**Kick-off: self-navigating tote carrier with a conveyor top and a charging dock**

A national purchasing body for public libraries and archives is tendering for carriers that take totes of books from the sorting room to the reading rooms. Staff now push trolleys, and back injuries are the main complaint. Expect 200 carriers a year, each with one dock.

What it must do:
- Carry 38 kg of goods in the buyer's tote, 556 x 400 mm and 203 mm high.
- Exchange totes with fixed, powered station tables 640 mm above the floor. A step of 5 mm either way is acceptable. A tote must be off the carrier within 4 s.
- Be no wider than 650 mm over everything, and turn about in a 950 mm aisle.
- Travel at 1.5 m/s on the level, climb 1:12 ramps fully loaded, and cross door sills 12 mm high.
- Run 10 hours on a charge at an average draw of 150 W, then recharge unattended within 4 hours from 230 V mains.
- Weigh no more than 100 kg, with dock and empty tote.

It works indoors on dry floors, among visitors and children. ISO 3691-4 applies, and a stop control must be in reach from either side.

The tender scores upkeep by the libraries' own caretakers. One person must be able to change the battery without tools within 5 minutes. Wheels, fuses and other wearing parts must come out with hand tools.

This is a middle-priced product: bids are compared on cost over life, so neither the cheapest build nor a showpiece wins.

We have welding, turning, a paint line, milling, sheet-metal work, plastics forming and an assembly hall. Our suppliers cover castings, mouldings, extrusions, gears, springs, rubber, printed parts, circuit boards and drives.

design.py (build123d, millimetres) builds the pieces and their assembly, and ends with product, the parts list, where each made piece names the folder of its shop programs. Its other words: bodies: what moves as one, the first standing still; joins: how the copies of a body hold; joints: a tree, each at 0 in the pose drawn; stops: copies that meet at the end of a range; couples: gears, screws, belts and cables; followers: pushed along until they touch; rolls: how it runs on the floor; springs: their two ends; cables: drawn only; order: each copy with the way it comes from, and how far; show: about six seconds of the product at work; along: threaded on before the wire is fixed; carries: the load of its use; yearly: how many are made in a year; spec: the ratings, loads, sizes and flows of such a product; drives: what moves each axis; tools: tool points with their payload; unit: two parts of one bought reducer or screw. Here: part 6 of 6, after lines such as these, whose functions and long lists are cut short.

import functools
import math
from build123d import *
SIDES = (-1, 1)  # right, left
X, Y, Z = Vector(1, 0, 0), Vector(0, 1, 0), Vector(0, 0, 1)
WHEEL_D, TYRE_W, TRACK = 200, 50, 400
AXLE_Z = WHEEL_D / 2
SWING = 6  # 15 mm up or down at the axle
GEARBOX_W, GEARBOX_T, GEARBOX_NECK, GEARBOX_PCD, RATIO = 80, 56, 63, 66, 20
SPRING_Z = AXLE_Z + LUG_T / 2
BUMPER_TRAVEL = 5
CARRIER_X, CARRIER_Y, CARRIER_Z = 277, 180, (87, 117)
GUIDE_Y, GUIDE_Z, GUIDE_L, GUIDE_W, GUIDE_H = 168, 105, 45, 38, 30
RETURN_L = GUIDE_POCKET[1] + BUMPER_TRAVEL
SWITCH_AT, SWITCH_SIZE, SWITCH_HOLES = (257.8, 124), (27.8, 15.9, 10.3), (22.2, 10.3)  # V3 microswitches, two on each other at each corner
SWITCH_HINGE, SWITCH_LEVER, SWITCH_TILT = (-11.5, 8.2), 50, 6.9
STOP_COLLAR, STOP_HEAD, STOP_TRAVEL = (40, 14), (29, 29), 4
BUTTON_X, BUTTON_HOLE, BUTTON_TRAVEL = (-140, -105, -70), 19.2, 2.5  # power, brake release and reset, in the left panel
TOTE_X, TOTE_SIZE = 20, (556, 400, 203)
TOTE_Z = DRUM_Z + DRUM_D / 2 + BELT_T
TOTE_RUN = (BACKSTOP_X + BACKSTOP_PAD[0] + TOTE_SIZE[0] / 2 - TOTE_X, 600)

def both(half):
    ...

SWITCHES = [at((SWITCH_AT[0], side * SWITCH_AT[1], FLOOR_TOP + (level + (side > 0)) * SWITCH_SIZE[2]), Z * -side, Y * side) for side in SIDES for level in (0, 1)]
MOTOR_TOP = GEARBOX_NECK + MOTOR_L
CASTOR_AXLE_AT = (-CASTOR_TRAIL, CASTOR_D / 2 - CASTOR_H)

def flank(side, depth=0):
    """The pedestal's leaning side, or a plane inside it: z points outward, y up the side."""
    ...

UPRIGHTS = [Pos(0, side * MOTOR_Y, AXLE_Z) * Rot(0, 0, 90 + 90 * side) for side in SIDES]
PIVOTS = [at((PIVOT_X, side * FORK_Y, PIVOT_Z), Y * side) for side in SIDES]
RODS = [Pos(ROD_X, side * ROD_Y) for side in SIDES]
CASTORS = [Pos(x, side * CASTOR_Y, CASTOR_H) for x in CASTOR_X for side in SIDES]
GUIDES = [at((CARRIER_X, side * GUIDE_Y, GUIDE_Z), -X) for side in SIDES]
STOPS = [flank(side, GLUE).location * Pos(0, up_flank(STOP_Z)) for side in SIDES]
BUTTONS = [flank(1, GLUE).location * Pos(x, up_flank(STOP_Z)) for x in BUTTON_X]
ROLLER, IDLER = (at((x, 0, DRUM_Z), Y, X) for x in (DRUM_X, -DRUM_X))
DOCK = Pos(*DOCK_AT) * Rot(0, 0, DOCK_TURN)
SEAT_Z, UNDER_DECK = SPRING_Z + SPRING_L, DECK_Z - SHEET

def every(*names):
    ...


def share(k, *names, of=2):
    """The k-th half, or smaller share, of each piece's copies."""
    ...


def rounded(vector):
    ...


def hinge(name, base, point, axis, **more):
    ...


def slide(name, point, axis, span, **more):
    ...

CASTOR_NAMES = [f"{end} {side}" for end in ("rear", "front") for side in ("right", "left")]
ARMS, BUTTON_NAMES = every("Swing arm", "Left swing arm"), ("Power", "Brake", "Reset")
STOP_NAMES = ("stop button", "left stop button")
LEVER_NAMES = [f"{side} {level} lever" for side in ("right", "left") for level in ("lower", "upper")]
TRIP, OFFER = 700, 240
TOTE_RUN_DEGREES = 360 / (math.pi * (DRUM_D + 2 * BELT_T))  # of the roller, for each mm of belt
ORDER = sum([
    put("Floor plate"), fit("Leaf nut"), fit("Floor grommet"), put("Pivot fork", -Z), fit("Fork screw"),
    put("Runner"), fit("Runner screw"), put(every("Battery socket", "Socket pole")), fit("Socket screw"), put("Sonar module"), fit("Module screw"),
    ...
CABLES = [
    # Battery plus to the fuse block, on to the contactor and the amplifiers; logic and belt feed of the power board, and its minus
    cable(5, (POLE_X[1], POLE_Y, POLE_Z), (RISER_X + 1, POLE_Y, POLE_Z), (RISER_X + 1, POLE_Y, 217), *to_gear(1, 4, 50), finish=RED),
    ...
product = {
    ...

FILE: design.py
    "joints": [
        *[joint for k, (side, name) in enumerate(zip(SIDES, ("right", "left"))) for joint in (
            hinge(f"{name} arm", "frame", PIVOTS[k].position, Y, range=list(both(SWING))),
            hinge(f"{name} wheel", f"{name} arm", (0, side * TRACK / 2, AXLE_Z), Y),
            hinge(f"{name} rotor", f"{name} arm", UPRIGHTS[k].position + Z * MOTOR_TOP, Z))],
        *[hinge(name, "frame", (place * Pos(*SWITCH_HINGE, SWITCH_SIZE[2] / 2)).position, -place.z_axis.direction, range=[0, SWITCH_TILT]) for name, place in zip(LEVER_NAMES, SWITCHES)],
        *[hinge(f"{name} swivel", "frame", place.position, Z) for name, place in zip(CASTOR_NAMES, CASTORS)],
        *[hinge(f"{name} castor", f"{name} swivel", place.position + Vector(CASTOR_AXLE_AT[0], 0, CASTOR_AXLE_AT[1]), Y) for name, place in zip(CASTOR_NAMES, CASTORS)],
        # A knock on one corner also turns the bumper by a degree in its guides
        slide("bumper", (CARRIER_X, 0, GUIDE_Z), -X, (0, BUMPER_TRAVEL)),
        *[slide(name, STOPS[k].position, -flank(SIDES[k]).z_dir, (0, STOP_TRAVEL), holds_by=share(k, "Stop button head", "Stop button body")) for k, name in enumerate(STOP_NAMES)],
        # The power button latches; the other two are not held but spring back by themselves
        *[slide(f"{name.lower()} button", place.position, -flank(1).z_dir, (0, BUTTON_TRAVEL), holds_by=every(f"{name} button cap", f"{name} button body"))
          for name, place in zip(BUTTON_NAMES, BUTTONS)],
        hinge("roller", "frame", ROLLER.position, Y),
        hinge("idler", "frame", IDLER.position, Y),
        # The tote only stands on the belt, which carries it by friction
        slide("tote", (TOTE_X, 0, TOTE_Z), X, TOTE_RUN, loose=True),
        # The dock is a unit of its own, anchored to the floor on site, and it is the vehicle that drives away from it
        slide("dock", DOCK.position, -X, (0, TRIP), loose=True),
    ],
    "stops": [
        *[{"joint": f"{name} arm", "at": end, "between": [ARMS[k], f"{stop}-{k + 1}"]}
          for k, name in enumerate(("right", "left")) for end, stop in ((-SWING, "Droop stop"), (SWING, "Bump stop"))],
        {"joint": "bumper", "at": 0, "between": ["Guide pin-1", "Guide block-2"]},
        {"joint": "bumper", "at": BUMPER_TRAVEL, "between": ["Bumper carrier-1", "Guide block-1"]},
        {"joint": "tote", "at": TOTE_RUN[0], "between": ["Tote-1", "Backstop pad-1"]},
    ],
    "couples": [
        *[{"follows": f"{name} rotor", "drive": f"{name} wheel", "ratio": -side * RATIO, "between": share(k, "Gearbox pinion", "Gearbox output"), "unit": True}
          for k, (side, name) in enumerate(zip(SIDES, ("right", "left")))],
        {"follows": "idler", "drive": "roller", "between": ["Idler tube-1", "Roller tube-1"], "belt": "Belt-1"},
    ],
    "followers": [{"joint": name, "between": share(k, "Switch lever", "Striker", of=4), "toward": -1} for k, name in enumerate(LEVER_NAMES)],
    "springs": [
        *[{"copy": f"Wheel spring-{k + 1}", "from": [f"{name} arm", rounded(RODS[k].position + Z * SPRING_Z)], "to": ["frame", rounded(RODS[k].position + Z * SEAT_Z)]}
          for k, name in enumerate(("right", "left"))],
        *[{"copy": f"Return spring-{k + 1}", "from": ["bumper", rounded(guide.position)], "to": ["frame", rounded(guide.position - X * RETURN_L)]} for k, guide in enumerate(GUIDES)],
    ],
    # In normal running the controller holds the acceleration to 0.8 m/s2, along and across. The inner castors unload at 1.9 across (1.6 with a full tote),
    # and in an emergency stop the tyres slide before the rear ones lift
    "drives": [
        *[{"joint": f"{name} wheel", "by": share(k, "Motor stator", "Motor rotor"), "rated": 9, "peak": 22, "speed": 1030, "brake": True} for k, name in enumerate(("right", "left"))],
        {"joint": "roller", "by": ["Roller stator-1", "Roller tube-1"], "rated": 5, "peak": 8, "speed": 460},
    ],
    "tools": [{"on": "Bed-1", "at": [TOTE_X, 0, TOTE_Z], "payload_kg": 38}],
    "rolls": {"along": [1, 0, 0], "wheels": [["right wheel", "Tyre-1"], ["left wheel", "Tyre-2"], *[[f"{name} castor", f"Castor wheel-{k + 1}"] for k, name in enumerate(CASTOR_NAMES)]]},
    "carries": [{"on": ["Bed-1"], "newtons": 400}],
    "cables": CABLES,
    "order": ORDER,
    "show": [
        {"light": True, "seconds": 0.5},
        {"move": {"roll": TRIP, "dock": TRIP}, "seconds": 2},
        {"move": {"tote": OFFER, "roller": OFFER * TOTE_RUN_DEGREES}, "seconds": 1.3},
        {"move": {"tote": TOTE_RUN[0], "roller": TOTE_RUN[0] * TOTE_RUN_DEGREES}, "seconds": 1.4},
        {"move": {"roll": 0, "dock": 0}, "seconds": 2},
    ],
    "spec": {"grams": 87000, "volts": 25.6, "watts": 150, "run_hours": 10},
}
